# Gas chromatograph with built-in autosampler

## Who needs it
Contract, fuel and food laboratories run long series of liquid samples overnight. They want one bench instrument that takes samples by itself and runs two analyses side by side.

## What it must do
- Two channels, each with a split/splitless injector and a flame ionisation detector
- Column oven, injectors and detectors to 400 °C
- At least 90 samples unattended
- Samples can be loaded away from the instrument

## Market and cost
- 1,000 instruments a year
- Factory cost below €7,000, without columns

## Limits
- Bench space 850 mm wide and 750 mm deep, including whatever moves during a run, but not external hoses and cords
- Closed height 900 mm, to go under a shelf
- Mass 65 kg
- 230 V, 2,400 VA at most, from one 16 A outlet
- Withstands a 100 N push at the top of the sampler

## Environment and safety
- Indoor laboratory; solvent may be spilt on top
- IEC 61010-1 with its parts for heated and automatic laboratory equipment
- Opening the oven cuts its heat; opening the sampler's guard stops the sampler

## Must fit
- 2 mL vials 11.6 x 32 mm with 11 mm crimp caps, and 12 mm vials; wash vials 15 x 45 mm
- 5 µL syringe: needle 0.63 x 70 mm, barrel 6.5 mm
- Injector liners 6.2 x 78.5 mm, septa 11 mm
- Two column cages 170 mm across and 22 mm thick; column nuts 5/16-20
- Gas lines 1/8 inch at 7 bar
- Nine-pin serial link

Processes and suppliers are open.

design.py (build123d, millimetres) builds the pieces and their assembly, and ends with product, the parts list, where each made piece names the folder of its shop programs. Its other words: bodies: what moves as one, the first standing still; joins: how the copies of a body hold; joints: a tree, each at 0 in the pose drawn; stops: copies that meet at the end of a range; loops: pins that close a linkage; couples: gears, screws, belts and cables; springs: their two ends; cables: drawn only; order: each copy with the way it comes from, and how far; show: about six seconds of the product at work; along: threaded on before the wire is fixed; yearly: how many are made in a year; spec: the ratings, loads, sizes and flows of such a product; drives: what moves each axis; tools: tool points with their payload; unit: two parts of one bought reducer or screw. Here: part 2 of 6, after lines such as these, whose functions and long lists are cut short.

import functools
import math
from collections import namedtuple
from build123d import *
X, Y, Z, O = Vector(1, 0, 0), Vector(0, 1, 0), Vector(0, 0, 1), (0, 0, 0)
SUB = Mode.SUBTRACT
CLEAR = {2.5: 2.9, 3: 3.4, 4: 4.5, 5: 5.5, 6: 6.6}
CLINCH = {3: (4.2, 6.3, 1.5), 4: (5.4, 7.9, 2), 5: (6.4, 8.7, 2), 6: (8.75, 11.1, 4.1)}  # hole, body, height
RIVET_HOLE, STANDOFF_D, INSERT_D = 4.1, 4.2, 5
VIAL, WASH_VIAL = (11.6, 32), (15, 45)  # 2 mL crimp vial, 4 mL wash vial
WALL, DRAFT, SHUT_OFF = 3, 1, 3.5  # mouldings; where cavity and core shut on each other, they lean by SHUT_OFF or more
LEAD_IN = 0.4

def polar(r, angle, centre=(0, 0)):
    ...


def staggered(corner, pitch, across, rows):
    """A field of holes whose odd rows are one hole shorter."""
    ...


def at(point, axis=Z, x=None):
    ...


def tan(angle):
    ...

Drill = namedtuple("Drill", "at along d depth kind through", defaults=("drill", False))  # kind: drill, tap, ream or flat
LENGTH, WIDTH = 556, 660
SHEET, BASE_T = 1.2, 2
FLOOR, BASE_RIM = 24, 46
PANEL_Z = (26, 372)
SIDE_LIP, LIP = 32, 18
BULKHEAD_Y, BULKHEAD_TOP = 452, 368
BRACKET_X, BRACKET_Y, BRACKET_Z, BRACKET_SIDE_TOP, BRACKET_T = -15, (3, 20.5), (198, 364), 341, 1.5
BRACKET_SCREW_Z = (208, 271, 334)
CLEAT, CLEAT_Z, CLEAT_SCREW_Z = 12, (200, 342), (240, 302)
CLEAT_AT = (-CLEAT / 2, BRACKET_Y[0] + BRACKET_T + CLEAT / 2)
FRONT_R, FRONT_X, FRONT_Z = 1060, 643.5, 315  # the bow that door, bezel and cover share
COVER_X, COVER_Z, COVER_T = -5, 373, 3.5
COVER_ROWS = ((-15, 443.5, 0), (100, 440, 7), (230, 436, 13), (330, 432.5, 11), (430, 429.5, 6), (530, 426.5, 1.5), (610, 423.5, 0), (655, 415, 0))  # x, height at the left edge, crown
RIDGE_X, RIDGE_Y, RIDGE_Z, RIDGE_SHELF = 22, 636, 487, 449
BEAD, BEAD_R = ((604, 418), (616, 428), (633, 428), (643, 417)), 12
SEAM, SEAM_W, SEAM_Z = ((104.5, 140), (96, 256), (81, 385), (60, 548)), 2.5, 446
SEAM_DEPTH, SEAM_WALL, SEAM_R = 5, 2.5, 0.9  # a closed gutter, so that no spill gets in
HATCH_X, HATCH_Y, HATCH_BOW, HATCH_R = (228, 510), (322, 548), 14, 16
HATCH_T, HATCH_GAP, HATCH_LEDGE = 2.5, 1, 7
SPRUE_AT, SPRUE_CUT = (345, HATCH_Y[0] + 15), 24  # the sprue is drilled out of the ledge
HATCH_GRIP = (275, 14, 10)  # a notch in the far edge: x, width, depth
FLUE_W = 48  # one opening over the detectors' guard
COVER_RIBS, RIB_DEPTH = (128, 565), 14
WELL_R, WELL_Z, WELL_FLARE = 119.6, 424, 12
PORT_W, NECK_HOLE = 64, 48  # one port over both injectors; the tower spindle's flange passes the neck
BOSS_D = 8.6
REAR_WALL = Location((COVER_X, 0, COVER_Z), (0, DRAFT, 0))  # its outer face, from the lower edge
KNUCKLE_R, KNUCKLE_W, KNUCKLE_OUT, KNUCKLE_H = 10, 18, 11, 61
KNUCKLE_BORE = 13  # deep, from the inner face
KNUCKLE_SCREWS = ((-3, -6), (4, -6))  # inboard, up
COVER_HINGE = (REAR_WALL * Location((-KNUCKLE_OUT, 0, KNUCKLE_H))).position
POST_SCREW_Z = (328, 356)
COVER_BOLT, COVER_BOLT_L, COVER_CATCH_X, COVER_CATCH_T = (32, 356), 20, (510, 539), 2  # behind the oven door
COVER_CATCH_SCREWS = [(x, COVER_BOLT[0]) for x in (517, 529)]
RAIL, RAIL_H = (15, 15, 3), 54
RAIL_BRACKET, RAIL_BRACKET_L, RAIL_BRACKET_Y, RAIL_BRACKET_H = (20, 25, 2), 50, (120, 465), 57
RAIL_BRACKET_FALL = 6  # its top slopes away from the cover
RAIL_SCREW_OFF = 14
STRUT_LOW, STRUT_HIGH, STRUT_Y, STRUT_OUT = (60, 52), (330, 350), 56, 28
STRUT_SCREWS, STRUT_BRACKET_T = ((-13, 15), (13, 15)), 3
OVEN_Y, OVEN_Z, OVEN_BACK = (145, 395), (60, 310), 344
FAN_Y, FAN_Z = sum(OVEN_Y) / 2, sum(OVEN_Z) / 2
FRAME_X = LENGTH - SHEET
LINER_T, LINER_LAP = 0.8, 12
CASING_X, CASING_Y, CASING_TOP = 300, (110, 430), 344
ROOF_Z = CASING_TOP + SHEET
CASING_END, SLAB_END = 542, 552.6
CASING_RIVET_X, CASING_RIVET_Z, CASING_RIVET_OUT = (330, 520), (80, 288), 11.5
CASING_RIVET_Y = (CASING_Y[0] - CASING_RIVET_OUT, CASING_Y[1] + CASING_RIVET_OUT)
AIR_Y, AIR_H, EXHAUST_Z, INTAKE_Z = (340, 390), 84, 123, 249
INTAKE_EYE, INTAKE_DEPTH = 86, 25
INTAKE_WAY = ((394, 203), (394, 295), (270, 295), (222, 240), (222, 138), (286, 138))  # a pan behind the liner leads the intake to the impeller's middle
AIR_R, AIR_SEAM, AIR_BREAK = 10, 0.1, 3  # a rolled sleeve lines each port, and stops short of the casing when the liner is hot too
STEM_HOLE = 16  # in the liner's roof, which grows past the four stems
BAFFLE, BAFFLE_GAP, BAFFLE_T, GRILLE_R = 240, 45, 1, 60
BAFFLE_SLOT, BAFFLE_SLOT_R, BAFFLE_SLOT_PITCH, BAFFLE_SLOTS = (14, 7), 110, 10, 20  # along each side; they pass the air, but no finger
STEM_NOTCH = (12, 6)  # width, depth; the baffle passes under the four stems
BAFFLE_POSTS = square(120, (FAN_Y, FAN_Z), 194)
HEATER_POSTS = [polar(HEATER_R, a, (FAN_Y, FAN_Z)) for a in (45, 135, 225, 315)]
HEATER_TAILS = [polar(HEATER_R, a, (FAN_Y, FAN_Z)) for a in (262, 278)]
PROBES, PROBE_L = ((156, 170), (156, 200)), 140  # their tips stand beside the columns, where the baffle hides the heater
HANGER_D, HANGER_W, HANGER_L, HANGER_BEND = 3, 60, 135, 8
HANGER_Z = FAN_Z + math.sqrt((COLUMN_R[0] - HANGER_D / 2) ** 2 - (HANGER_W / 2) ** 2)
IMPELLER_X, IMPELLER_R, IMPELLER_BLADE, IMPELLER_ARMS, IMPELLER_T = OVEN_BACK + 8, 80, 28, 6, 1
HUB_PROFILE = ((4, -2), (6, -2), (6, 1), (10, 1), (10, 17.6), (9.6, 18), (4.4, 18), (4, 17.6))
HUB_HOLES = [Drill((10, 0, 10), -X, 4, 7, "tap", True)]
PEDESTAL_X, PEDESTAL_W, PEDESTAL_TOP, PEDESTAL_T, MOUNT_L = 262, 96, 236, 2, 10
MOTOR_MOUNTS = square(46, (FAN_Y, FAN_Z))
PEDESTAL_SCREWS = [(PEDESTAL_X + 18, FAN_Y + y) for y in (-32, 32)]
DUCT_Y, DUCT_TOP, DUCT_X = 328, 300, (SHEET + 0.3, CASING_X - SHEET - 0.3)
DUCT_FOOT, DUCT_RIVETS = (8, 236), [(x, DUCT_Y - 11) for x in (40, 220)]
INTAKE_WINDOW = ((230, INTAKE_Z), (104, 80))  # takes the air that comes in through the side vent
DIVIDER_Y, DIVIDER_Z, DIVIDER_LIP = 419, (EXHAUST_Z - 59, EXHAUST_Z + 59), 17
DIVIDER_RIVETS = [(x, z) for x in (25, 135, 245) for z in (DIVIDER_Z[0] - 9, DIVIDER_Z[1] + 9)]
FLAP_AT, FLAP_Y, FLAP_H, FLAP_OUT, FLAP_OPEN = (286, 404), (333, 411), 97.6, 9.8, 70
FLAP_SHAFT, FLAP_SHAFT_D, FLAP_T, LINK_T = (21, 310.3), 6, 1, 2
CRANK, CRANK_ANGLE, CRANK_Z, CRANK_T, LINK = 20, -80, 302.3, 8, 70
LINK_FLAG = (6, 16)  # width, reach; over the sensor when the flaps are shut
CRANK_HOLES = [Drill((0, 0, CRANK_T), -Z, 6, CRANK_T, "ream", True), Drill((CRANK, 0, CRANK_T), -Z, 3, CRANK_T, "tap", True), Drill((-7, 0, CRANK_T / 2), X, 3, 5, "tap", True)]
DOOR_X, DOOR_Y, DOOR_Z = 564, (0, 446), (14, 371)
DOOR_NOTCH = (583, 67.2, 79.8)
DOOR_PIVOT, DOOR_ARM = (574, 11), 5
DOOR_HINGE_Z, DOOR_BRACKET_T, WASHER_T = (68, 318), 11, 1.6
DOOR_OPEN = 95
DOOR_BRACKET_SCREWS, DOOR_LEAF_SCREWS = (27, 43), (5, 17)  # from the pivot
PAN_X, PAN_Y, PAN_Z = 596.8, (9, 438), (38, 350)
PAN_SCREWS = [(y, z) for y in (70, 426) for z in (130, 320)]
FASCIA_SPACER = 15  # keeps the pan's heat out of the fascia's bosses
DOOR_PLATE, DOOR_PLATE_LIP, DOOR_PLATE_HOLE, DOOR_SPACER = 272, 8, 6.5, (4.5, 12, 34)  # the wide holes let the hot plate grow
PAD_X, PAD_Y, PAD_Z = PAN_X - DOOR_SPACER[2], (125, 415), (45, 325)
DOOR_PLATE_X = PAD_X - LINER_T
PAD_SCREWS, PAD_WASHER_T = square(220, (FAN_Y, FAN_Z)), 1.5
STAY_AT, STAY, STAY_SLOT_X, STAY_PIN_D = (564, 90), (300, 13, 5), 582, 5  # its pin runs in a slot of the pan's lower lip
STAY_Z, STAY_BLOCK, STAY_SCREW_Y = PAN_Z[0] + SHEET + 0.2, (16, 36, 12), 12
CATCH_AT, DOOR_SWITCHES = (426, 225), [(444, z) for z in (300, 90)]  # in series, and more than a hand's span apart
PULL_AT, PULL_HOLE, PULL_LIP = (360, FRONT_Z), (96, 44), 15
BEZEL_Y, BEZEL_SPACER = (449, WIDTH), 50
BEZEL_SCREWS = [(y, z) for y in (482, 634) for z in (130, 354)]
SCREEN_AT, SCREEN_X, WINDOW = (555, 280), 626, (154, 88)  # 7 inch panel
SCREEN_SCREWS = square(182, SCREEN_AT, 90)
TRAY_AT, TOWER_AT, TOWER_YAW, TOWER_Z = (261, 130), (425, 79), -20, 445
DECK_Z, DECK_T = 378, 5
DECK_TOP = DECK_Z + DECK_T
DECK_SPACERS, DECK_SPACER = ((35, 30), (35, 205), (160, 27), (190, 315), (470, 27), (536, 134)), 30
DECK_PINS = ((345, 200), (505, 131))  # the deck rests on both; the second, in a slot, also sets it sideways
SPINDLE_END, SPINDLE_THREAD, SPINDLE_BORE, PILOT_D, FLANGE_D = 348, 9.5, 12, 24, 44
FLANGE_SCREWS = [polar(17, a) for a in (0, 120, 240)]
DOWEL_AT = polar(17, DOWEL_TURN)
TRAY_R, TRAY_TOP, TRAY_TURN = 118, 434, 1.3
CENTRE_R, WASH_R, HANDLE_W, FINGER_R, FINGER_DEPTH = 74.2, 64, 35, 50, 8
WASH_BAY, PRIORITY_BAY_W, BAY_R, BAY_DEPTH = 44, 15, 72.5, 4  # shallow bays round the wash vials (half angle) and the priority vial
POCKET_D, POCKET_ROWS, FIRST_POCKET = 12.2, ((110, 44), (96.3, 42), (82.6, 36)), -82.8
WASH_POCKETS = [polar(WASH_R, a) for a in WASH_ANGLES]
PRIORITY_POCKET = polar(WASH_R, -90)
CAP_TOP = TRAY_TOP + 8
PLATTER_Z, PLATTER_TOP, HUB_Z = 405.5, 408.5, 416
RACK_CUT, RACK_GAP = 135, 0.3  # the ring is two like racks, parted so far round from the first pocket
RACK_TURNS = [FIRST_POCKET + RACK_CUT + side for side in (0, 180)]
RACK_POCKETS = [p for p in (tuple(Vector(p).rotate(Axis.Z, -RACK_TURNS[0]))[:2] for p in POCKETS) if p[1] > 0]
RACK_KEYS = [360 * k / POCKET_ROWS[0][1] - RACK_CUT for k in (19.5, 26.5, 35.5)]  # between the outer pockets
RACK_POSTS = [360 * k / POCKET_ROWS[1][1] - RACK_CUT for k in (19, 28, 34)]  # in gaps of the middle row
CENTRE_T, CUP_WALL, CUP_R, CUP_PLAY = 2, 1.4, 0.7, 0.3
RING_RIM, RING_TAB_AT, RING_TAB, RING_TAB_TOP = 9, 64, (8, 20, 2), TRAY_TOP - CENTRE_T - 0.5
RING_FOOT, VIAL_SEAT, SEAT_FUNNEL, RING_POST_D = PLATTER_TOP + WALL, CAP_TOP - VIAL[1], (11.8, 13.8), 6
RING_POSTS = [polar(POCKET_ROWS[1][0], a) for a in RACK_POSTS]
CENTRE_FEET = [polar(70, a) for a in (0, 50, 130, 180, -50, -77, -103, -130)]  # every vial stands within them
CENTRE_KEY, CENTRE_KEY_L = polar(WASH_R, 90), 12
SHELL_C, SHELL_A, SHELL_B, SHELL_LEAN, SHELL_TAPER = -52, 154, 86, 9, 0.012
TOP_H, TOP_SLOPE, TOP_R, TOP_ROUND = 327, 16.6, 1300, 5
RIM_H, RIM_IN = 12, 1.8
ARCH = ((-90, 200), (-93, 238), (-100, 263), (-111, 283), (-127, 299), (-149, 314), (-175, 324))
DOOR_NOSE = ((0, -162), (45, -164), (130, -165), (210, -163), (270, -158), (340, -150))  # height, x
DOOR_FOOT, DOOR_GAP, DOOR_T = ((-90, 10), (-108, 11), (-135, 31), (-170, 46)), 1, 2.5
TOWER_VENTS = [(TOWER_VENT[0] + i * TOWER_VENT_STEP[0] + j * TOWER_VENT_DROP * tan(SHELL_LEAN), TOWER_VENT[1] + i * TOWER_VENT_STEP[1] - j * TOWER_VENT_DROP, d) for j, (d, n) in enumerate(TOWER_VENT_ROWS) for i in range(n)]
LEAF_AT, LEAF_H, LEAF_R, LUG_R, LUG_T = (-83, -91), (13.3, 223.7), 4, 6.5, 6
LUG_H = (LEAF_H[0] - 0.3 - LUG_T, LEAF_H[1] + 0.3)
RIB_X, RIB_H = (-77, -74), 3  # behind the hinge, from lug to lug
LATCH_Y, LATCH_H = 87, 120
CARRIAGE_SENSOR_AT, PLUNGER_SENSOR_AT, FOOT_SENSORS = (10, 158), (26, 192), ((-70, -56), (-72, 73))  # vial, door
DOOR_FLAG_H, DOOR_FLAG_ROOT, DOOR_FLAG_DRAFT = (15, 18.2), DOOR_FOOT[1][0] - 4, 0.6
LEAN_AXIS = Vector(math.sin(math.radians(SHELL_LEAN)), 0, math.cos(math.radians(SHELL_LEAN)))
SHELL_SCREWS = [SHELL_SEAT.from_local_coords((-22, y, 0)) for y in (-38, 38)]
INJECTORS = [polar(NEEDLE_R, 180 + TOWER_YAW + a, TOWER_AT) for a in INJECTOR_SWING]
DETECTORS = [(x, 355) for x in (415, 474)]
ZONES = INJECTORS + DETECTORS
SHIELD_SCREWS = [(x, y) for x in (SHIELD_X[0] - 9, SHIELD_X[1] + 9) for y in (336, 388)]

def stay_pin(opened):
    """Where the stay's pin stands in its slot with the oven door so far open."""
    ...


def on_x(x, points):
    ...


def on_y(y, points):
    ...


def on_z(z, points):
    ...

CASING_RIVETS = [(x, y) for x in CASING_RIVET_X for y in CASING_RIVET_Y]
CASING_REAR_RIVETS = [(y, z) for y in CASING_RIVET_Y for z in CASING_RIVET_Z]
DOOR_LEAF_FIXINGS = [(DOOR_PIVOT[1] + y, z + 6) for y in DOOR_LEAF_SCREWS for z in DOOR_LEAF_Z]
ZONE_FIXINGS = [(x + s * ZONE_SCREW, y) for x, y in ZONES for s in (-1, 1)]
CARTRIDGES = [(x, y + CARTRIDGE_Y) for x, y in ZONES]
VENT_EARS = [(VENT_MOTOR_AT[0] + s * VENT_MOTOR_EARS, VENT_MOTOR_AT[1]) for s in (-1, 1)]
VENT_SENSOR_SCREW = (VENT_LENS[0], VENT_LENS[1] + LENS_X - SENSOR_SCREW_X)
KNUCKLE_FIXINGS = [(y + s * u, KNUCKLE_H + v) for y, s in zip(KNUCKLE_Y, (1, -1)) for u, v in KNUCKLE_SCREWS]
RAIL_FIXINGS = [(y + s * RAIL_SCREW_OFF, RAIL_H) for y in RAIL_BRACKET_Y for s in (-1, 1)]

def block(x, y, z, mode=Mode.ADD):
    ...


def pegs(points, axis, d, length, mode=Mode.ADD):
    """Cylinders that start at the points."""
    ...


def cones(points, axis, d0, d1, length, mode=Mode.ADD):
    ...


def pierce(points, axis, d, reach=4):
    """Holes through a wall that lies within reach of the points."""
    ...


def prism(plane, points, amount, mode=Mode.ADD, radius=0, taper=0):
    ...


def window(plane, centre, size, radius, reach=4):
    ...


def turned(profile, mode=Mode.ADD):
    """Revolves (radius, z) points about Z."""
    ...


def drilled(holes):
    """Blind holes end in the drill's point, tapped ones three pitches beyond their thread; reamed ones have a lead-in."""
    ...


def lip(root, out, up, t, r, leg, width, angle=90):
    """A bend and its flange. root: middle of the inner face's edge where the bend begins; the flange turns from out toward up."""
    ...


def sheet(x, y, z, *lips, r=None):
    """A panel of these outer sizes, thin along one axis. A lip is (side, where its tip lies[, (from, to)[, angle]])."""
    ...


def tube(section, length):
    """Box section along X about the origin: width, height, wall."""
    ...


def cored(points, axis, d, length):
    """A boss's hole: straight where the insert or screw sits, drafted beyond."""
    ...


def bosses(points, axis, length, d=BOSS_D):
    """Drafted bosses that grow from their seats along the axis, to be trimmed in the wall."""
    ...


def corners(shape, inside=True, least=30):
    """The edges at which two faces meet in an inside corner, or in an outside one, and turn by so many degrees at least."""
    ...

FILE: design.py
def make_rear_bracket():
    with BuildPart() as part:
        sheet((BRACKET_X, BRACKET_X + BRACKET_T), BRACKET_Y, BRACKET_Z, ("y-", -0.5, (BRACKET_Z[0], BRACKET_SIDE_TOP)))
        fillet(part.edges().filter_by(Axis.X).group_by(Axis.Z)[-1], 6)
        pierce([(CLEAT_AT[0], BRACKET_Y[0], z) for z in BRACKET_SCREW_Z], Y, CLEAR[4])
    return part.part


CLEAT_HOLES = [Drill((0, -CLEAT / 2, z - CLEAT_Z[0]), Y, 4, CLEAT, "tap", True) for z in BRACKET_SCREW_Z] + [Drill((CLEAT / 2, 0, z - CLEAT_Z[0]), -X, 4, CLEAT, "tap", True) for z in CLEAT_SCREW_Z]


def make_cleat():
    with BuildPart() as part:
        Box(CLEAT, CLEAT, CLEAT_Z[1] - CLEAT_Z[0], align=(Align.CENTER, Align.CENTER, Align.MIN))
        drilled(CLEAT_HOLES)
    return part.part


# ================================================================ top cover
def bow(inset):
    with BuildPart() as body:
        pegs([(FRONT_X - FRONT_R, -20, FRONT_Z)], Y, 2 * (FRONT_R - inset), WIDTH + 40)
    return body.part


@functools.cache
def crown(drop):
    """All that lies more than drop under the cover's top."""
    with BuildPart() as body:
        for x, edge, rise in COVER_ROWS:
            height = lambda y: edge + rise * math.sin(math.pi * y / WIDTH)
            gentle = [(y, height(y) - drop) for y in (-10, 100, 210, 320, 430, 520)]
            sweep_up = [(y + drop * math.sin(math.radians(a)), z - drop * math.cos(math.radians(a))) for y, z, a in ((575, height(520) + 2, 10), (615, (height(520) + RIDGE_Z) / 2 - 8, 40))]
            top = (RIDGE_Y + 0.6 * drop, RIDGE_Z - drop)
            with BuildSketch(Plane.YZ.offset(x)):
                with BuildLine():
                    add(Edge.make_spline([Vector(p) for p in (*gentle, *sweep_up, top)], parameters=[0, 11, 22, 33, 44, 53, 58.5, 63, 67]))
                    Polyline(top, (WIDTH + 10, top[1]), (WIDTH + 10, COVER_Z - 30), (-10, COVER_Z - 30), gentle[0])
                make_face()
        loft()
    return body.part


@functools.cache
def cover_body(inset):
    """The cover as a solid, inset from its outer faces."""
    below = 1 if inset else 0
    edge = inset - below * tan(DRAFT)
    with BuildPart() as body:
        add(crown(inset))
        (x0, z0), (x1, z1), (x2, z2), (x3, z3) = BEAD
        with BuildSketch(Plane.XZ.offset(5)) as bead:
            with BuildLine():
                Polyline((x0 + inset / 3, z0 - inset), (x1 + inset / 3, z1 - inset), (x2 - inset / 2, z2 - inset), (x3 - inset / 2, z3 - inset), (x3, COVER_Z), (x0, COVER_Z), close=True)
            make_face()
            fillet(bead.vertices().group_by(Axis.Y)[-1], BEAD_R - inset)
        extrude(amount=-WIDTH - 10)
        shelf = RIDGE_SHELF - inset
        prism(Plane.XZ.offset(-540), [(-30, shelf), (RIDGE_X - 1 + inset, shelf), (RIDGE_X + 2 + inset, RIDGE_Z + 10), (-30, RIDGE_Z + 10)], -140, SUB)
        prism(Plane.XY.offset(COVER_Z - below), [(COVER_X + edge, edge), (FRONT_X + 20, edge), (FRONT_X + 20, WIDTH - edge), (COVER_X + edge, WIDTH - edge)], 130, Mode.INTERSECT, taper=DRAFT)
        add(bow(inset), mode=Mode.INTERSECT)
    return body.part


def hatch_prism(grow):
    (x0, x1), (y0, y1) = (HATCH_X[0] - grow, HATCH_X[1] + grow), (HATCH_Y[0] - grow, HATCH_Y[1] + grow)
    with BuildPart() as body:
        with BuildSketch(Plane.XY.offset(COVER_Z + 20)) as outline:
            with BuildLine():
                ThreePointArc((x0, y0), (x0 - HATCH_BOW, (y0 + y1) / 2), (x0, y1))
                ThreePointArc((x1, y0), (x1 + HATCH_BOW, (y0 + y1) / 2), (x1, y1))
                Line((x0, y0), (x1, y0))
                Line((x0, y1), (x1, y1))
            make_face()
            fillet(outline.vertices(), HATCH_R + grow)
        extrude(amount=90)
    return body.part


def well(grow, z=WELL_Z):
    """The flared recess round the tray."""
    with BuildPart() as body:
        r = WELL_R + grow + (z - WELL_Z) * tan(WELL_FLARE)
        cones([(*TRAY_AT, z)], Z, 2 * r, 2 * (r + 40 * tan(WELL_FLARE)), 40)
    return body.part


def gutter(grow):
    """The long curved groove behind the tray, with draft, and grown by a wall."""
    with BuildPart() as body:
        for rise in (-20, 20):
            half = SEAM_W / 2 + grow + rise * tan(DRAFT)
            ends = {0: -half, len(SEAM) - 1: half}
            with BuildSketch(Plane.XY.offset(SEAM_Z + rise)):
                with BuildLine():
                    sides = [Spline(*[(x + s * half, y + ends.get(k, 0)) for k, (x, y) in enumerate(SEAM)]) for s in (-1, 1)]
                    for end in (0, 1):
                        Line(sides[0] @ end, sides[1] @ end)
                make_face()
        loft(ruled=True)
        add(crown(SEAM_DEPTH + grow), mode=SUB)
        fillet(body.edges(Select.LAST).filter_by(lambda e: e.length > 100 and e.center().Z < SEAM_Z), SEAM_R + grow)
    return body.part


COVER_HOLES = [Drill(*(lambda p: (p.position, p.z_axis.direction))(REAR_WALL * at((0, y, z), X)), CLEAR[3], COVER_T, "drill", True) for y, z in KNUCKLE_FIXINGS + RAIL_FIXINGS]
COVER_HOLES += [Drill((*SPRUE_AT, RIDGE_Z + 1), -Z, SPRUE_CUT, 55, "drill", True)]


@functools.cache
def cover_room():
    """The hollow under the cover, round the walls of recess and gutter and the ribs; its corners and their roots are rounded."""
    with BuildPart() as ceiling:
        add(crown(COVER_T - 0.1))
        add(well(COVER_T), mode=SUB)
        fillet(ceiling.edges(Select.LAST).sort_by(SortBy.LENGTH)[-1], COVER_T / 2)
    with BuildPart() as recess:
        add(well(2 * COVER_T, WELL_Z - 1))
        add(ceiling.part, mode=SUB)
    with BuildPart() as ribs:
        for x in COVER_RIBS:
            prism(Plane.XZ.offset(-COVER_T), [(x - 0.6, 405), (x + 0.6, 405), (x + 1.25, 475), (x - 1.25, 475)], -560)
        add(crown(1), mode=Mode.INTERSECT)
        add(crown(RIB_DEPTH), mode=SUB)
    with BuildPart() as body:
        add(cover_body(COVER_T))
        edges = corners(body.part, inside=False).filter_by(lambda e: e.center().Z > COVER_Z + 1)
        run_out = edges.sort_by_distance((FRONT_X, RIDGE_Y - 20, RIDGE_SHELF))[0]  # where the bead dies into the ridge
        fillet(edges - [run_out], COVER_T / 2)
        add(recess.part, mode=SUB)
        add(gutter(SEAM_WALL), mode=SUB)
        fillet(corners(body.part, inside=False) & body.edges(Select.LAST), SEAM_WALL / 2)
        add(ribs.part, mode=SUB)
        roots = corners(body.part, inside=False).filter_by(lambda e: any(abs(e.center().X - x) < COVER_T / 2 for x in COVER_RIBS))
        fillet(roots.filter_by(lambda e: e.length > WIDTH / 2), COVER_T / 4)
    return body.part


@functools.cache
def cover_moulding():
    seats = on_z(DECK_TOP + DECK_SPACER, DECK_SPACERS)
    with BuildPart() as posts:
        bosses(seats, Z, 50)
        add(crown(1), mode=Mode.INTERSECT)
        cored(seats, Z, INSERT_D, 50)
    with BuildPart() as part:
        add(cover_body(0))
        fillet(corners(part.part), COVER_T / 2)  # the feet of bead and ridge
        add(cover_room(), mode=SUB)
        add(posts.part)
        add((hatch_prism(HATCH_GAP + 2) & crown(1)) - crown(HATCH_T + WALL))
        add(hatch_prism(HATCH_GAP) - crown(HATCH_T), mode=SUB)
        add(hatch_prism(-HATCH_LEDGE), mode=SUB)
        add(well(0, WELL_Z - 1), mode=SUB)
        with BuildSketch(Plane.XY.offset(410)):
            SlotArc(Edge.make_line(*INJECTORS), PORT_W)
        extrude(amount=50, mode=SUB)
        pegs(on_z(410, [TOWER_AT]), Z, NECK_HOLE, 50, SUB)
        add(gutter(0), mode=SUB)
    return part.part


def make_top_cover():
    with BuildPart() as part:
        add(cover_moulding())
        drilled([h._replace(depth=h.depth + 0.5) for h in COVER_HOLES])
    return part.part


def make_hatch():
    x, width, depth = HATCH_GRIP
    with BuildPart() as part:
        add(hatch_prism(0))
        add(crown(0), mode=Mode.INTERSECT)
        add(crown(HATCH_T), mode=SUB)
        window(Plane.XY.offset(450), (x, HATCH_Y[1]), (width, 2 * depth), 4, 30)
        with BuildSketch(Plane.XY.offset(410)):
            SlotArc(Edge.make_line(*DETECTORS), FLUE_W)
        extrude(amount=50, mode=SUB)
    return part.part


def knuckle_holes(hand):
    """The pin's bore, blind toward the outside, and two tapped holes."""
    bore = Drill((0, 0, KNUCKLE_W * (hand < 0)), Z * hand, 6.1, KNUCKLE_BORE, "ream")
    return [bore, *[Drill((KNUCKLE_OUT, v, KNUCKLE_W / 2 - hand * u), -X, 3, 8, "tap") for u, v in KNUCKLE_SCREWS]]


def knuckle(hand):
    with BuildPart() as part:
        with BuildSketch():
            with BuildLine():
                ThreePointArc((0, KNUCKLE_R), (-KNUCKLE_R, 0), (0, -KNUCKLE_R))
                Polyline((0, -KNUCKLE_R), (KNUCKLE_OUT, -KNUCKLE_R), (KNUCKLE_OUT, KNUCKLE_R - 2), (0, KNUCKLE_R))
            make_face()
        extrude(amount=KNUCKLE_W)
        drilled(knuckle_holes(hand))
    return part.part


def make_left_knuckle():
    return knuckle(1)


def make_right_knuckle():
    return knuckle(-1)


POST_HOLES = [Drill((0, 0, KNUCKLE_W), -Z, 6, KNUCKLE_W, "ream", True)] + [Drill((-COVER_HINGE.X, z - COVER_HINGE.Z, KNUCKLE_W / 2), -X, 4, 8, "tap") for z in POST_SCREW_Z]


def make_hinge_post():
    """Drawn about its pin, with the rear panel toward +x."""
    face, shoulder, foot = -COVER_HINGE.X, PANEL_Z[1] - 3 - COVER_HINGE.Z, POST_SCREW_Z[0] - 8 - COVER_HINGE.Z
    with BuildPart() as part:
        with BuildSketch() as outline:
            with BuildLine():
                ThreePointArc((9, 0), (0, 9), (-9, 0))
                Polyline((-9, 0), (-1, shoulder), (-1, foot), (face, foot), (face, shoulder - 4), (8, shoulder + 3), (9, 0))
            make_face()
            fillet(outline.vertices().filter_by(lambda v: abs(v.X - 8) < 0.1 or abs(v.Y - shoulder) < 0.1), 6)
        extrude(amount=KNUCKLE_W)
        drilled(POST_HOLES)
    return part.part


RAIL_HOLES = [Drill((s * (RAIL_BRACKET_Y[1] - RAIL_BRACKET_Y[0] - 2 * RAIL_SCREW_OFF) / 2, -RAIL[0] / 2, 0), Y, 3, RAIL[2], "tap", True) for s in (-1, 1)]
RAIL_BRACKET_HOLES = [Drill((s * RAIL_SCREW_OFF, -RAIL_BRACKET[0] / 2, RAIL_H - RAIL_BRACKET_H), Y, CLEAR[3], RAIL_BRACKET[2], "drill", True) for s in (-1, 1)]
RAIL_HOLES += [h._replace(at=(h.at[0] + math.copysign(2 * RAIL_SCREW_OFF, h.at[0]), *h.at[1:])) for h in RAIL_HOLES]
RAIL_L = RAIL_BRACKET_Y[1] - RAIL_BRACKET_Y[0] + 2 * RAIL_SCREW_OFF + 10


def make_rear_rail():
    """Spaces the cover off the wall."""
    with BuildPart() as part:
        tube(RAIL, RAIL_L)
        drilled(RAIL_HOLES)
    return part.part


def make_rail_bracket():
    """Extruded."""
    w, h, wall = RAIL_BRACKET
    with BuildPart() as part:
        with BuildSketch(Plane.YZ) as section:
            Polygon((-w / 2, -h / 2), (w / 2, -h / 2), (w / 2, h / 2 - RAIL_BRACKET_FALL), (-w / 2, h / 2), align=None)
            fillet(section.vertices(), wall + 0.5)
            offset(amount=-wall, mode=SUB)
        extrude(amount=RAIL_BRACKET_L / 2, both=True)
        drilled(RAIL_BRACKET_HOLES)
    return part.part


def make_strut_bracket():
    with BuildPart() as part:
        sheet((-25, 25), (0, 23), (0, STRUT_BRACKET_T), ("y-", STRUT_OUT + 9))
        pierce(on_z(0, STRUT_SCREWS), Z, CLEAR[4])
        pierce([(0, 0, STRUT_OUT)], Y, 5.2)
    return part.part


def make_cover_catch():
    """Hangs from the deck; the cover bolt's tip stands in its eye."""
    y, z = COVER_BOLT
    with BuildPart() as part:
        sheet(COVER_CATCH_X, (y - 9, y + 9), (DECK_Z - COVER_CATCH_T, DECK_Z), ("x+", z - 8))
        pierce(on_z(DECK_Z, COVER_CATCH_SCREWS), Z, CLEAR[4])
        pierce([(COVER_CATCH_X[1], y, z)], X, 6.5)
    return part.part


# ================================================================ oven door and bezel
def front_body(y, inset):
    behind = 1 if inset else 0
    edge = inset - behind * tan(DRAFT)
    (y0, y1), (z0, z1) = (y[0] + edge, y[1] - edge), (DOOR_Z[0] + edge, DOOR_Z[1] - edge)
    with BuildPart() as body:
        prism(Plane.YZ.offset(DOOR_X - behind), [(y0, z0), (y1, z0), (y1, z1), (y0, z1)], 90, taper=DRAFT)
        add(bow(inset), mode=Mode.INTERSECT)
    return body.part


def front_shell(y, *seats):
    """A bowed shell with its bosses; seats are (points, outside, hole)."""
    with BuildPart(mode=Mode.PRIVATE) as room:
        add(front_body(y, WALL))
        fillet(room.edges().filter_by(lambda e: e.center().X > DOOR_X), WALL / 2)
    add(front_body(y, 0))
    add(room.part, mode=SUB)
    for points, d, hole in seats:
        for x, py, z in points:
            face = FRONT_X - FRONT_R + math.sqrt(FRONT_R**2 - (z - FRONT_Z) ** 2)
            bosses([(x, py, z)], X, face - WALL / 2 - x, d)
            cored([(x, py, z)], X, hole, face - WALL - x)


def door_notch():
    end, low, high = DOOR_NOTCH
    flare = (end - DOOR_X + 1) * tan(SHUT_OFF)  # its edges lean with the mould's shut-off
    return [(DOOR_X - 1, low - flare), (end, low), (end, high), (DOOR_X - 1, high + flare)]


def make_door_fascia():
    with BuildPart() as part:
        front_shell(DOOR_Y, (on_x(PAN_X + SHEET + FASCIA_SPACER, PAN_SCREWS), BOSS_D, INSERT_D))
        prism(Plane.XZ.offset(1), door_notch(), -WALL - 3, SUB)
        window(Plane.YZ.offset(FRONT_X), PULL_AT, PULL_HOLE, 3, 10)
    return part.part


def make_bezel():
    with BuildPart() as part:
        front_shell(BEZEL_Y, (on_x(LENGTH + BEZEL_SPACER, BEZEL_SCREWS), BOSS_D, INSERT_D), (on_x(SCREEN_X + 2, SCREEN_SCREWS), 6.5, 2.4))
        window(Plane.YZ.offset(FRONT_X), SCREEN_AT, WINDOW, 3, 10)
    return part.part


def make_door_pan():
    with BuildPart() as part:
        sheet((PAN_X, PAN_X + SHEET), PAN_Y, PAN_Z, *[(side, PAN_X - 24) for side in ("y+", "z-", "z+")])
        pierce(on_x(PAN_X, PAN_SCREWS + DOOR_LEAF_FIXINGS + [CATCH_AT]), X, CLEAR[4])
        pierce(on_x(PAN_X, PAD_SCREWS), X, CLINCH[4][0])
        near, far = stay_pin(DOOR_OPEN)[1] + 0.15, stay_pin(0)[1] + 2
        with BuildSketch(Plane.XY.offset(PAN_Z[0])):
            with Locations((STAY_SLOT_X, (near + far) / 2)):
                SlotCenterToCenter(far - near, STAY_PIN_D + 0.3, rotation=90)
        extrude(amount=SHEET, mode=SUB)
    return part.part

def make_door_plate():
    """The door's hot face; it stands on four ceramic spacers, and carries the seal."""
    y, z = ((middle - DOOR_PLATE / 2, middle + DOOR_PLATE / 2) for middle in (FAN_Y, FAN_Z))
    with BuildPart() as part:
        sheet((DOOR_PLATE_X, PAD_X), y, z, *[(side, PAD_X + DOOR_PLATE_LIP) for side in ("y-", "y+", "z-", "z+")])
        pierce(on_x(PAD_X, PAD_SCREWS), X, DOOR_PLATE_HOLE)
    return part.part


STAY_HOLES = [Drill((STAY[0], 0, STAY[2]), -Z, 4, STAY[2], "tap", True)]


def make_door_stay():
    """Takes a push on the open door into the base's rim; its eye lifts off with the door."""
    with BuildPart() as part:
        with BuildSketch():
            with Locations((STAY[0] / 2, 0)):
                SlotCenterToCenter(*STAY[:2])
            Circle(3.1, mode=SUB)
        extrude(amount=STAY[2])
        drilled(STAY_HOLES)
    return part.part


STAY_BLOCK_HOLES = [Drill((0, 0, STAY_BLOCK[2] / 2), -Z, 6, STAY_BLOCK[2], "ream", True)] + [Drill((-STAY_BLOCK[0] / 2, s * STAY_SCREW_Y, 0), X, 4, 9, "tap") for s in (-1, 1)]


def make_stay_block():
    with BuildPart() as part:
        Box(*STAY_BLOCK)
        drilled(STAY_BLOCK_HOLES)
    return part.part


DOOR_BRACKET_HOLES = [Drill((0, 0, DOOR_BRACKET_T), -Z, 6, DOOR_BRACKET_T, "ream", True)] + [Drill((LENGTH - DOOR_PIVOT[0], y, DOOR_BRACKET_T / 2), X, 4, 8, "tap") for y in DOOR_BRACKET_SCREWS]


def make_door_bracket():
    """A cranked arm, drawn about its pin, round which the fascia's edge swings."""
    face, near, far = LENGTH - DOOR_PIVOT[0], DOOR_BRACKET_SCREWS[0] - 7, DOOR_BRACKET_SCREWS[1] + 7
    with BuildPart() as part:
        with BuildSketch() as outline:
            with BuildLine():
                ThreePointArc((-DOOR_ARM, 0), (0, -DOOR_ARM), (DOOR_ARM, 0))
                Polyline((DOOR_ARM, 0), (DOOR_ARM, near + 10), (-3, far), (face, far), (face, near), (-DOOR_ARM, near), (-DOOR_ARM, 0))
            make_face()
            fillet(outline.vertices().sort_by_distance((-DOOR_ARM, near, 0))[0], 4.5)
        extrude(amount=DOOR_BRACKET_T)
        drilled(DOOR_BRACKET_HOLES)
    return part.part


DOOR_LEAF = ((-6, PAN_X - DOOR_PIVOT[0]), (-6, 24), (0, 12))
DOOR_LEAF_HOLES = [Drill((0, 0, 0), Z, 6.1, 12, "ream", True)] + [Drill((DOOR_LEAF[0][1], y, 6), -X, 4, 8, "tap") for y in DOOR_LEAF_SCREWS]


def make_door_leaf():
    with BuildPart() as part:
        block(*DOOR_LEAF)
        drilled(DOOR_LEAF_HOLES)
    return part.part


# ================================================================ tray
def make_platter():
    with BuildPart() as part:
        turned([(PILOT_D / 2 + 0.05, HUB_Z), (33, HUB_Z), (43.5, PLATTER_Z), (TRAY_R + 0.5, PLATTER_Z), (TRAY_R + 0.5, PLATTER_TOP), (44.7, PLATTER_TOP), (34.2, HUB_Z + WALL), (PILOT_D / 2 + 0.05, HUB_Z + WALL)])
        fillet(corners(part.part), WALL / 2)
        fillet(corners(part.part, inside=False).filter_by(lambda e: PILOT_D < e.radius < TRAY_R), 1.5 * WALL)
        pierce(on_z(PLATTER_TOP, WASH_POCKETS), Z, 19.4)
        pierce(on_z(PLATTER_TOP, [CENTRE_KEY, *[polar(POCKET_ROWS[1][0], turn + a) for turn in RACK_TURNS for a in RACK_POSTS]]), Z, 8)
        pierce(on_z(HUB_Z, FLANGE_SCREWS), Z, CLEAR[4])
        pierce(on_z(HUB_Z, [DOWEL_AT]), Z, 4.05)
        with Locations(*[Location((*polar(TRAY_R - 1, turn + a), PLATTER_TOP + 1.25), (0, 0, turn + a)) for turn in RACK_TURNS for a in RACK_KEYS]):
            Box(1.6, 6, 2.5)
    return part.part


RING_R, RING_SLOPE, RACK_DRAFT = (CENTRE_R + 0.6, TRAY_R), 0.3, 0.55


def rack_side():
    """All that lies on a rack's side of the cut, which has draft."""
    reach = TRAY_R + 12
    with BuildPart() as body:
        prism(Plane.XY.offset(PLATTER_TOP), [(-reach, RACK_GAP / 2), (reach, RACK_GAP / 2), (reach, reach), (-reach, reach)], 30, taper=RACK_DRAFT)
    return body.part


def rack_relief():
    """A wedge along the cut, under the top plate: the ends of skirt and rim lean back with the mould's shut-off."""
    under = TRAY_TOP - WALL
    top, flare = RACK_GAP / 2 + (under - PLATTER_TOP) * tan(RACK_DRAFT), (under - RING_FOOT) * tan(SHUT_OFF)
    with BuildPart() as body:
        prism(Plane.YZ.offset(-2 * TRAY_R), [(top, under), (-WALL, under), (-WALL - flare, RING_FOOT), (top + flare, RING_FOOT)], 4 * TRAY_R)
    return body.part


def make_vial_ring():
    """Half of the ring, screwed to its floor. Turned away from the tower, it is lifted straight out, loaded, by its tab under the centre."""
    (inside, outside), under, rim = RING_R, TRAY_TOP - WALL, TRAY_TOP - RING_RIM
    skirt = [(outside, TRAY_TOP), (outside + RING_SLOPE, RING_FOOT), (outside - 1.7 + RING_SLOPE, RING_FOOT), (outside - 1.7, under)]
    with BuildPart() as part:
        turned([(inside + 0.1, TRAY_TOP), *skirt, (inside + 1.5, under), (inside + 1.4, rim), (inside + 0.1, rim), (inside, RING_TAB_TOP)])
        add(rack_side(), mode=Mode.INTERSECT)
        add(rack_relief(), mode=SUB)
        pierce(on_z(TRAY_TOP, RACK_POCKETS), Z, POCKET_D)
        bosses(on_z(VIAL_SEAT, RING_POSTS), Z, under + 1 - VIAL_SEAT, RING_POST_D)
        cored(on_z(VIAL_SEAT, RING_POSTS), Z, 2.4, under - VIAL_SEAT)
        with Locations(Location((*polar(inside + 0.6 - RING_TAB[0] / 2, RING_TAB_AT), RING_TAB_TOP), (0, 0, RING_TAB_AT))):
            Box(*RING_TAB, align=(Align.CENTER, Align.CENTER, Align.MAX))
    return part.part


def make_ring_floor():
    """A funnel centres each vial's foot, and a seat each of the ring's posts; its notches take the platter's keys."""
    with BuildPart() as part:
        add(ring(2 * RING_R[0], 2 * (RING_R[1] + RING_SLOPE), WALL, PLATTER_TOP))
        add(rack_side(), mode=Mode.INTERSECT)
        cones(on_z(VIAL_SEAT, RACK_POCKETS), Z, *SEAT_FUNNEL, RING_FOOT - VIAL_SEAT, SUB)
        pegs(on_z(VIAL_SEAT, RING_POSTS), Z, RING_POST_D + 0.2, WALL, SUB)
        pierce(on_z(VIAL_SEAT, RING_POSTS), Z, CLEAR[3])
        with Locations(*[Location((*polar(TRAY_R + 0.4, a), VIAL_SEAT), (0, 0, a)) for a in RACK_KEYS]):
            Box(5, 6.2, 2 * WALL, mode=SUB)
    return part.part


CUPS = ((WASH_POCKETS, WASH_VIAL), ([PRIORITY_POCKET], (POCKET_D - CUP_PLAY, VIAL[1])))  # the priority cup's floor is as wide as the ring's pockets, for 12 x 32 vials


def tray_hollows(grow):
    """The two finger wells, the three bays and the nine cups, with rounded floors, grown by a wall."""
    with BuildPart() as bays:
        with BuildSketch(Plane.XY.offset(TRAY_TOP + 3)) as outline:
            with PolarLocations(0, 2):
                Polygon(*[polar(r, s * WASH_BAY) for r, s in ((FINGER_R - 8, -1), (2 * BAY_R, -1), (2 * BAY_R, 1), (FINGER_R - 8, 1))], align=None)
            with Locations(polar(WASH_R + PRIORITY_BAY_W / 2, -90)):
                Rectangle(PRIORITY_BAY_W, 2 * PRIORITY_BAY_W)
            Circle(BAY_R, mode=Mode.INTERSECT)
            fillet(outline.vertices(), 2 * CUP_R)
            if grow:
                offset(amount=grow)
        extrude(amount=-BAY_DEPTH - 3 - grow, taper=2 * DRAFT)
        fillet(bays.edges().group_by(Axis.Z)[0], CUP_R + grow)
    with BuildPart() as body:
        for side in (-1, 1):
            with BuildSketch(Plane.XY.offset(TRAY_TOP + 3)) as outline:
                Circle(FINGER_R + grow)
                with Locations((side * (HANDLE_W / 2 - grow + FINGER_R), 0)):
                    Rectangle(2 * FINGER_R, 3 * FINGER_R, mode=Mode.INTERSECT)
                fillet(outline.vertices().filter_by(lambda v: abs(v.Y) > 1), 5 + grow)
            extrude(amount=-FINGER_DEPTH - 3 - grow, taper=2 * DRAFT)
        fillet(body.edges().group_by(Axis.Z)[0], CUP_R + grow)
        add(bays.part)
        for points, (d, height) in CUPS:
            floor, depth = CAP_TOP - height - grow, TRAY_TOP + 3 - CAP_TOP + height + grow
            cones(on_z(floor, points), Z, d + CUP_PLAY + 2 * grow, d + CUP_PLAY + 2 * grow + 2 * depth * tan(0.55), depth)
            fillet(body.edges().filter_by_position(Axis.Z, floor - 0.1, floor + 0.1), CUP_R + grow)
    return body.part


def make_tray_centre():
    with BuildPart() as part:
        add(tray_hollows(CUP_WALL))
        block((-TRAY_R, TRAY_R), (-TRAY_R, TRAY_R), (TRAY_TOP - 1, TRAY_TOP + 5), SUB)
        pegs([(0, 0, TRAY_TOP - CENTRE_T)], Z, 2 * CENTRE_R, CENTRE_T)
        for reach in (HANDLE_W, FINGER_R + 2 * CUP_WALL):  # the wells' roots, under the top and under the bays
            fillet(corners(part.part).filter_by(lambda e: e.length > FINGER_R and Vector(tuple(e @ 0.5)[:2]).length < reach), CUP_R)
        for points, (d, _) in CUPS:  # the cups' roots under the bays
            roots = corners(part.part, least=5).filter_by(lambda e: (e @ 0.5).Z < TRAY_TOP - CENTRE_T - 0.1)
            fillet(roots.filter_by(lambda e: min(math.dist(tuple(e @ 0.5)[:2], p) for p in points) < d / 2 + CUP_WALL + CUP_R + 0.1), CUP_R)
        with BuildSketch(Plane.XY.offset(TRAY_TOP)):
            Circle(CENTRE_R)
            Rectangle(HANDLE_W - 1, 3 * CENTRE_R, mode=Mode.INTERSECT)
        extrude(amount=1)
        for foot in on_z(PLATTER_TOP, CENTRE_FEET):
            under = TRAY_TOP - (BAY_DEPTH + CUP_WALL if abs(foot[1]) < 1 else CENTRE_T)
            bosses([foot], Z, under + 1 - PLATTER_TOP, 7)
            cored([foot], Z, 4, under - PLATTER_TOP)
        key = on_z(PLATTER_TOP - CENTRE_KEY_L, [CENTRE_KEY])  # passes the platter one way round only
        bosses(key, Z, TRAY_TOP - 1 - key[0][2], 7)
        cored(key, Z, 4, TRAY_TOP - CENTRE_T - key[0][2])
        add(tray_hollows(0), mode=SUB)
    return part.part


# ================================================================ tower shell and door
def shell_section(h, inset=0):
    """Centre and half axes of the leaning tube at a height."""
    return SHELL_C + h * tan(SHELL_LEAN), SHELL_A - SHELL_TAPER * h - inset, SHELL_B - SHELL_TAPER * h - inset


def shell_side(x, h, inset=0):
    c, a, b = shell_section(h, inset)
    return b * math.sqrt(1 - ((x - c) / a) ** 2)


@functools.cache
def shell_body(inset):
    rows = ((-1, inset), (400, inset)) if inset else ((0, RIM_IN), (RIM_H, 0), (400, 0))
    normal = Vector(math.sin(math.radians(TOP_SLOPE)), 0, math.cos(math.radians(TOP_SLOPE)))
    with BuildPart() as body:
        for h, less in rows:
            c, a, b = shell_section(h, less)
            with BuildSketch(Plane.XY.offset(h)):
                with Locations((c, 0)):
                    Ellipse(a, b, rotation=180)
        loft(ruled=True)
        with Locations(at(Vector(0, 0, TOP_H) - normal * TOP_R, Y, -Z)):
            Sphere(TOP_R - inset, mode=Mode.INTERSECT)
        fillet(body.faces().filter_by(GeomType.SPHERE).edges(), TOP_ROUND - inset)
    return body.part


def archway(forward, foot=None):
    """All that lies in front of the door's arch, moved forward."""
    arch = [(x - forward, h - forward * (k > 2)) for k, (x, h) in enumerate(ARCH)]
    low = [(arch[0][0], foot[0][1]), *foot[1:], (-230, foot[-1][1])] if foot else [(arch[0][0], -60), (-230, -60)]
    with BuildPart() as body:
        with BuildSketch(Plane.XZ):
            with BuildLine():
                Spline(*arch, tangents=((0, 1), (-1, 0.3)))
                Polyline(arch[0], *low, (-230, arch[-1][1]), arch[-1])
            make_face()
        extrude(amount=120, both=True)
    return body.part


LUG_HOLES = [Drill((*LEAF_AT, LUG_H[0]), Z, 3, LUG_T, "ream", True), Drill((*LEAF_AT, LUG_H[1] + LUG_T), -Z, 3, LUG_T, "ream", True)]
LATCH_X = ARCH[0][0] + 5


@functools.cache
def shell_moulding():
    with BuildPart() as part:
        add(shell_body(0))
        for h in LUG_H:
            with BuildSketch(Plane.XY.offset(h)):
                with BuildLine():
                    ThreePointArc(polar(LUG_R, 178, LEAF_AT), polar(LUG_R, 250, LEAF_AT), polar(LUG_R, 310, LEAF_AT))
                    Polyline(polar(LUG_R, 310, LEAF_AT), (LEAF_AT[0] + 24, -68), (LEAF_AT[0] - LUG_R - 0.4, -68), polar(LUG_R, 178, LEAF_AT))
                make_face()
            extrude(amount=LUG_T)
        prism(Plane.XZ.offset(-70), [(LATCH_X, LATCH_H - 8), (LATCH_X + 3.4, LATCH_H - 8), (LATCH_X + 3.4, LATCH_H + 8), (LATCH_X, LATCH_H + 8)], 70 - LATCH_Y - 5)
        with BuildPart(mode=Mode.PRIVATE) as rib:
            block(RIB_X, (-100, -60), (LUG_H[0] + LUG_T - 1, LUG_H[1] + 1))
            add(shell_body(-RIB_H), mode=Mode.INTERSECT)
        add(rib.part)
        add(shell_body(WALL), mode=SUB)
        with BuildPart(mode=Mode.PRIVATE) as posts:
            bosses(SHELL_SCREWS, LEAN_AXIS, 50)
            add(shell_body(WALL / 2), mode=Mode.INTERSECT)
            cored(SHELL_SCREWS, LEAN_AXIS, INSERT_D, 50)
        add(posts.part)
        add(archway(0), mode=SUB)
        for d in {d for _, _, d in TOWER_VENTS}:
            for side in (-1, 1):
                pegs([(x, side * (shell_side(x, h) - 12), h) for x, h, size in TOWER_VENTS if size == d], Y * side, d, 20, SUB)
    return part.part


def make_tower_shell():
    with BuildPart() as part:
        add(shell_moulding())
        drilled(LUG_HOLES)
    return part.part


@functools.cache
def door_body(inset):
    with BuildPart() as body:
        for h, nose in DOOR_NOSE:
            c, _, b = shell_section(h, inset)
            with BuildSketch(Plane.XY.offset(h - inset * (h == 0))):
                with Locations((c, 0)):
                    Ellipse(c - nose - inset, b)
        loft()
    return body.part


DOOR_EDGE = ARCH[0][0] - DOOR_GAP


def make_tower_door():
    with BuildPart() as part:
        add(door_body(0))
        add(archway(DOOR_GAP, DOOR_FOOT), mode=Mode.INTERSECT)
        block((DOOR_EDGE - DOOR_T, DOOR_EDGE), (LEAF_AT[1] - 2, -60), LEAF_H)  # flange for the hinge leaf
        block((DOOR_EDGE - DOOR_T, DOOR_EDGE), (60, LATCH_Y + 5), (LATCH_H - 15, LATCH_H + 15))  # finger tab
        add(door_body(DOOR_T), mode=SUB)
        fillet(corners(part.part).filter_by(lambda e: e.length > 2 * DOOR_T), DOOR_T / 2)  # the roots of flange and tab
        with BuildPart(mode=Mode.PRIVATE) as flag:  # carries a magnet over the door sensor
            x, y = FOOT_SENSORS[1]
            prism(Plane.YZ.offset(DOOR_FLAG_ROOT), [(y + u, DOOR_FLAG_H[k]) for u, k in ((-3, 0), (3, 0), (3, 1), (-3, 1))], x - DOOR_FLAG_ROOT, taper=DOOR_FLAG_DRAFT)
            add(door_body(DOOR_T / 2), mode=Mode.INTERSECT)
        add(flag.part)
    return part.part


def make_hinge_leaf():
    """Extruded, drawn about its pins."""
    face = DOOR_EDGE - LEAF_AT[0]
    with BuildPart() as part:
        with BuildSketch() as section:
            Circle(LEAF_R)
            with BuildLine():
                Polyline((0, -2), (face, -2), (face, 7), (face + 1.8, 7), (face + 1.8, 0), (0, 0), close=True)
            make_face()
            fillet(section.vertices().sort_by_distance((face + 1.8, 0, 0))[0], 1)
            Circle(1.6, mode=SUB)
        extrude(amount=LEAF_H[1] - LEAF_H[0])
    return part.part


# ================================================================ oven
LINER_X = (OVEN_BACK - LINER_T, FRAME_X)
LINER_SEAM = (LINER_X[0], FRAME_X - 2 * LINER_T)


def mouth_flange(y, outward, z):
    """A side wall's flange to the front frame; y is the wall's outer face."""
    lip(Vector(LINER_SEAM[1], y, sum(z) / 2), X, Y * outward, LINER_T, LINER_T, LINER_LAP - 3 * LINER_T, z[1] - z[0])


def make_liner_floor():
    (y0, y1), (z0, z1), t = OVEN_Y, OVEN_Z, LINER_T
    with BuildPart() as part:
        sheet(LINER_X, (y0 - t, y1 + 2 * t), (z0 - t, z0), ("y-", z1 - 1, LINER_SEAM), ("y+", z0 + LINER_LAP, LINER_SEAM), ("x+", z0 - LINER_LAP))
        mouth_flange(y0 - t, -1, (z0 + 2 * t, z1 - 1))
    return part.part


def make_liner_roof():
    (y0, y1), (z0, z1), t = OVEN_Y, OVEN_Z, LINER_T
    with BuildPart() as part:
        sheet(LINER_X, (y0 - 2 * t, y1 + t), (z1, z1 + t), ("y+", z0 + 1, LINER_SEAM), ("y-", z1 - LINER_LAP, LINER_SEAM), ("x+", z1 + LINER_LAP))
        mouth_flange(y1 + t, 1, (z0 + 1, z1 - 2 * t))
        pierce(on_z(z1, ZONES), Z, STEM_HOLE)
    return part.part


AIR_PORT = (AIR_Y[1] - AIR_Y[0], AIR_H)
SHAFT_HOLE, INTAKE_X, SLEEVE_END = 11, LINER_X[0] - INTAKE_DEPTH, CASING_X + AIR_BREAK


def air_port(x, z, reach, grow=0):
    window(Plane.YZ.offset(x), (sum(AIR_Y) / 2, z), [side + 2 * grow for side in AIR_PORT], AIR_R + grow, reach)


def oven_ways(x, reach, ports=(EXHAUST_Z, INTAKE_Z), eye=SHAFT_HOLE, grow=0):
    """What passes through the oven's rear wall: air, the fan's shaft, the heater's tails and two probes."""
    for z in ports:
        air_port(x, z, reach, grow)
    pierce(on_x(x, [(FAN_Y, FAN_Z)]), X, eye, reach)
    pierce(on_x(x, HEATER_TAILS), X, 8, reach)
    pierce(on_x(x, PROBES), X, CLINCH[6][0], reach)


def make_liner_back():
    with BuildPart() as part:
        sheet((OVEN_BACK - LINER_T, OVEN_BACK), OVEN_Y, OVEN_Z, *[(side, OVEN_BACK + LINER_LAP) for side in ("y-", "y+", "z-", "z+")])
        oven_ways(OVEN_BACK, 2, [EXHAUST_Z], INTAKE_EYE)
        pierce(on_x(OVEN_BACK, BAFFLE_POSTS), X, CLEAR[4])
    return part.part


def intake_outline(grow):
    with BuildSketch(Plane.YZ.offset(INTAKE_X), mode=Mode.PRIVATE) as outline:
        Polygon(*INTAKE_WAY, align=None)
        offset(amount=grow, kind=Kind.INTERSECTION)
    return outline.sketch


def make_intake_pan():
    """Welded to the liner's back, so that no air touches the insulation."""
    t, floor = LINER_T, intake_outline(-2 * LINER_T)
    with BuildPart() as part:
        extrude(floor, t, dir=X)
        for edge in floor.edges():
            out = X.cross(edge % 0.5)
            lip(edge @ 0.5 + X * t, out if out.dot(edge @ 0.5 - floor.center()) > 0 else -out, X, t, t, INTAKE_DEPTH - 2 * t, edge.length - t)
        air_port(INTAKE_X, INTAKE_Z, 2)
        pierce(on_x(INTAKE_X, [(FAN_Y, FAN_Z)]), X, SHAFT_HOLE)
    return part.part


def air_sleeve(length):
    """Rolled, with its welded seam in the middle of a long side."""
    t, (x, y) = LINER_T, (side / 2 for side in AIR_PORT)
    with BuildPart() as part:
        block((-x - t, -x), (AIR_R - y, y - AIR_R), (0, length))
        for s in (-1, 1):
            lip(Vector(-x, s * (y - AIR_R), length / 2), Y * s, X, t, AIR_R, 2 * (x - AIR_R), length)
            lip(Vector(x - AIR_R, s * y, length / 2), X, Y * -s, t, AIR_R, y - AIR_R - AIR_SEAM / 2, length)
    return part.part


def make_intake_sleeve():
    return air_sleeve(INTAKE_X - SLEEVE_END)


def make_exhaust_sleeve():
    return air_sleeve(LINER_X[0] - SLEEVE_END)


GRILLE = [(y, z) for y, z in staggered((-63, -63), 10.5, 13, 13) if math.hypot(y, z) < GRILLE_R - 3]
HANGER_HOLES = [(s * HANGER_W / 2, HANGER_Z - FAN_Z) for s in (-1, 1)]
STEM_WAYS = sorted({y - FAN_Y for _, y in ZONES})
SLOT_ROW = [(k - (BAFFLE_SLOTS - 1) / 2) * BAFFLE_SLOT_PITCH for k in range(BAFFLE_SLOTS)]
BORDER = [Location(O, (0, 0, side)) * Location((BAFFLE_SLOT_R, v)) for side in (0, 90, 180, 270) for v in SLOT_ROW if side != 90 or all(abs(v + u) > STEM_NOTCH[0] for u in STEM_WAYS)]


def make_baffle():
    """Carries the heater and guards it from wall to wall, and comes out with it through the oven's door."""
    with BuildPart() as part:
        with BuildSketch():
            Rectangle(BAFFLE, BAFFLE)
            with Locations(*GRILLE):
                Circle(4, mode=SUB)
            with Locations(*[(y - FAN_Y, z - FAN_Z) for y, z in BAFFLE_POSTS + HEATER_POSTS]):
                Circle(CLEAR[4] / 2, mode=SUB)
            with Locations(*HANGER_HOLES):
                Circle(HANGER_D / 2 + 0.1, mode=SUB)
            with Locations(*BORDER):
                SlotOverall(*BAFFLE_SLOT, mode=SUB)
            with Locations(*[(u, BAFFLE / 2) for u in STEM_WAYS]):
                Rectangle(STEM_NOTCH[0], 2 * STEM_NOTCH[1], mode=SUB)
        extrude(amount=BAFFLE_T)
    return part.part


def make_hanger():
    with BuildPart() as part:
        with BuildLine():
            FilletPolyline((0, -HANGER_W / 2), (HANGER_L, -HANGER_W / 2), (HANGER_L, HANGER_W / 2), (0, HANGER_W / 2), radius=HANGER_BEND)
        with BuildSketch(Plane((0, -HANGER_W / 2, 0), z_dir=X)):
            Circle(HANGER_D / 2)
        sweep()
    return part.part


def make_impeller():
    root, half = 34, 9
    with BuildPart() as part:
        with BuildSketch():
            Circle(24)
            with PolarLocations(IMPELLER_R / 2, IMPELLER_ARMS):
                Rectangle(IMPELLER_R, 2 * half)
            Circle(6.1, mode=SUB)
        extrude(amount=IMPELLER_T)
        for k in range(IMPELLER_ARMS):
            out, along = Y.rotate(Axis.Z, 360 * k / IMPELLER_ARMS), X.rotate(Axis.Z, 360 * k / IMPELLER_ARMS)
            lip(along * ((root + IMPELLER_R) / 2) + out * half + Z * IMPELLER_T, out, Z, IMPELLER_T, IMPELLER_T, IMPELLER_BLADE - 2 * IMPELLER_T, IMPELLER_R - root)
    return part.part


def make_impeller_hub():
    with BuildPart() as part:
        turned(HUB_PROFILE)
        drilled(HUB_HOLES)
    return part.part


def make_pedestal():
    with BuildPart() as part:
        sides = (FLOOR + 8, PEDESTAL_TOP)
        sheet((PEDESTAL_X, PEDESTAL_X + PEDESTAL_T), (FAN_Y - PEDESTAL_W / 2, FAN_Y + PEDESTAL_W / 2), (FLOOR, PEDESTAL_TOP), ("z-", PEDESTAL_X + 30), ("y-", PEDESTAL_X - 18, sides), ("y+", PEDESTAL_X - 18, sides))
        pierce(on_x(PEDESTAL_X, MOTOR_MOUNTS), X, CLEAR[4])
        pierce(on_x(PEDESTAL_X, [(FAN_Y, FAN_Z)]), X, 20)
        pierce(on_z(FLOOR, PEDESTAL_SCREWS), Z, CLEAR[4])
    return part.part


def make_casing_side():
    """The left one; turned over, it is the right one."""
    tip = CASING_Y[0] - LIP - 1
    with BuildPart() as part:
        sheet((CASING_X, CASING_END), (CASING_Y[0] - SHEET, CASING_Y[0]), (FLOOR, CASING_TOP), ("z-", tip), ("z+", tip), ("x-", tip))
        pierce([(x, CASING_RIVET_Y[0], z) for x in CASING_RIVET_X for z in (FLOOR, CASING_TOP)], Z, RIVET_HOLE)
        pierce([(CASING_X, CASING_RIVET_Y[0], z) for z in CASING_RIVET_Z], X, RIVET_HOLE)
    return part.part


CASING_SPAN = (CASING_Y[0] - LIP - 1, CASING_Y[1] + LIP + 1)


def make_casing_back():
    with BuildPart() as part:
        sheet((CASING_X - SHEET, CASING_X), CASING_SPAN, (FLOOR + 0.5, CASING_TOP))
        oven_ways(CASING_X, 2)
        pierce(on_x(CASING_X, CASING_REAR_RIVETS), X, RIVET_HOLE)
    return part.part


def make_oven_roof():
    with BuildPart() as part:
        sheet((CASING_X - SHEET, CASING_END), CASING_SPAN, (CASING_TOP, ROOF_Z))
        pierce(on_z(ROOF_Z, CASING_RIVETS), Z, RIVET_HOLE)
        pierce(on_z(ROOF_Z, ZONES), Z, 15)
        pierce(on_z(ROOF_Z, ZONE_FIXINGS), Z, CLEAR[3])
        pierce(on_z(ROOF_Z, CARTRIDGES), Z, 10)
        pierce(on_z(ROOF_Z, DECK_PINS), Z, 5.2)
        pierce(on_z(ROOF_Z, SHIELD_SCREWS), Z, CLINCH[3][0])
    return part.part


DUCT_HOLES = [Drill((*FLAP_AT, DUCT_TOP + SHEET), -Z, 8, SHEET, "ream", True)]


def make_duct():
    """The exhaust channel's left wall, and over it the intake's window and roof."""
    with BuildPart() as part:
        sheet(DUCT_X, (DUCT_Y, DUCT_Y + SHEET), (FLOOR, DUCT_TOP + SHEET), ("z-", DUCT_Y - LIP - 1, DUCT_FOOT), ("z+", BULKHEAD_Y - 4))
        block((0, DUCT_FOOT[0]), (DUCT_Y, DUCT_Y + SHEET), (FLOOR, BASE_RIM + 1), SUB)
        window(Plane.XZ.offset(-DUCT_Y), *INTAKE_WINDOW, 6)
        pierce(on_z(FLOOR, DUCT_RIVETS), Z, RIVET_HOLE)
        pierce(on_z(DUCT_TOP, [*VENT_EARS, VENT_SENSOR_SCREW]), Z, CLINCH[3][0])
        pierce(on_y(DUCT_Y, DIVIDER_RIVETS), Y, RIVET_HOLE)
        drilled(DUCT_HOLES)
    return part.part


def make_duct_divider():
    """A hat section that shuts the exhaust in, from the oven's wall to the rear panel."""
    root = DUCT_Y + 3 * SHEET
    with BuildPart() as part:
        sheet(DUCT_X, (DIVIDER_Y, DIVIDER_Y + SHEET), DIVIDER_Z, ("z-", root), ("z+", root))
        for z, up in zip(DIVIDER_Z, (-Z, Z)):
            lip(Vector(sum(DUCT_X) / 2, root, z), -Y, up, SHEET, SHEET, DIVIDER_LIP - SHEET, DUCT_X[1] - DUCT_X[0])
        pierce(on_y(DUCT_Y, DIVIDER_RIVETS), Y, RIVET_HOLE)
        pierce([(*FLAP_AT, z) for z in DIVIDER_Z], Z, FLAP_SHAFT_D + 1)
    return part.part


def make_flap():
    """One for each port, drawn about the shaft."""
    with BuildPart() as part:
        ears, ends = (-8, FLAP_Y[1] - FLAP_AT[1]), (-FLAP_H / 2, FLAP_H / 2)
        sheet((FLAP_OUT - FLAP_T, FLAP_OUT), [y - FLAP_AT[1] for y in FLAP_Y], ends, ("z-", -7, ears), ("z+", -7, ears))
        pierce([(0, 0, z) for z in ends], Z, FLAP_SHAFT_D + 0.2)
    return part.part


def make_flap_shaft():
    with BuildPart() as part:
        pegs([(0, 0, 0)], Z, FLAP_SHAFT_D, FLAP_SHAFT[1] - FLAP_SHAFT[0])
        chamfer(part.edges().filter_by(GeomType.CIRCLE), LEAD_IN)
    return part.part


def make_crank():
    with BuildPart() as part:
        block((-7, CRANK + 5), (-6, 6), (0, CRANK_T))
        drilled(CRANK_HOLES)
    return part.part


def make_link():
    with BuildPart() as part:
        with BuildSketch():
            SlotCenterToCenter(LINK, 10)
            Rectangle(*LINK_FLAG, align=(Align.CENTER, Align.MAX))
            with Locations((-LINK / 2, 0), (LINK / 2, 0)):
                Circle(2.1, mode=SUB)
        extrude(amount=LINK_T)
    return part.part


# ================================================================ injectors, detectors and gas
def radial(r, angle, z, d, depth, kind="drill", through=False):
    return Drill((*polar(r, angle), z), -X.rotate(Axis.Z, angle), d, depth, kind, through)


def gas_port(r, angle, z, reach):
    """A socket for a brazed fitting, and the fine hole that goes on from it."""
    return [radial(r, angle, z, 5, 3.5), radial(r, angle, z, 1.5, reach)]
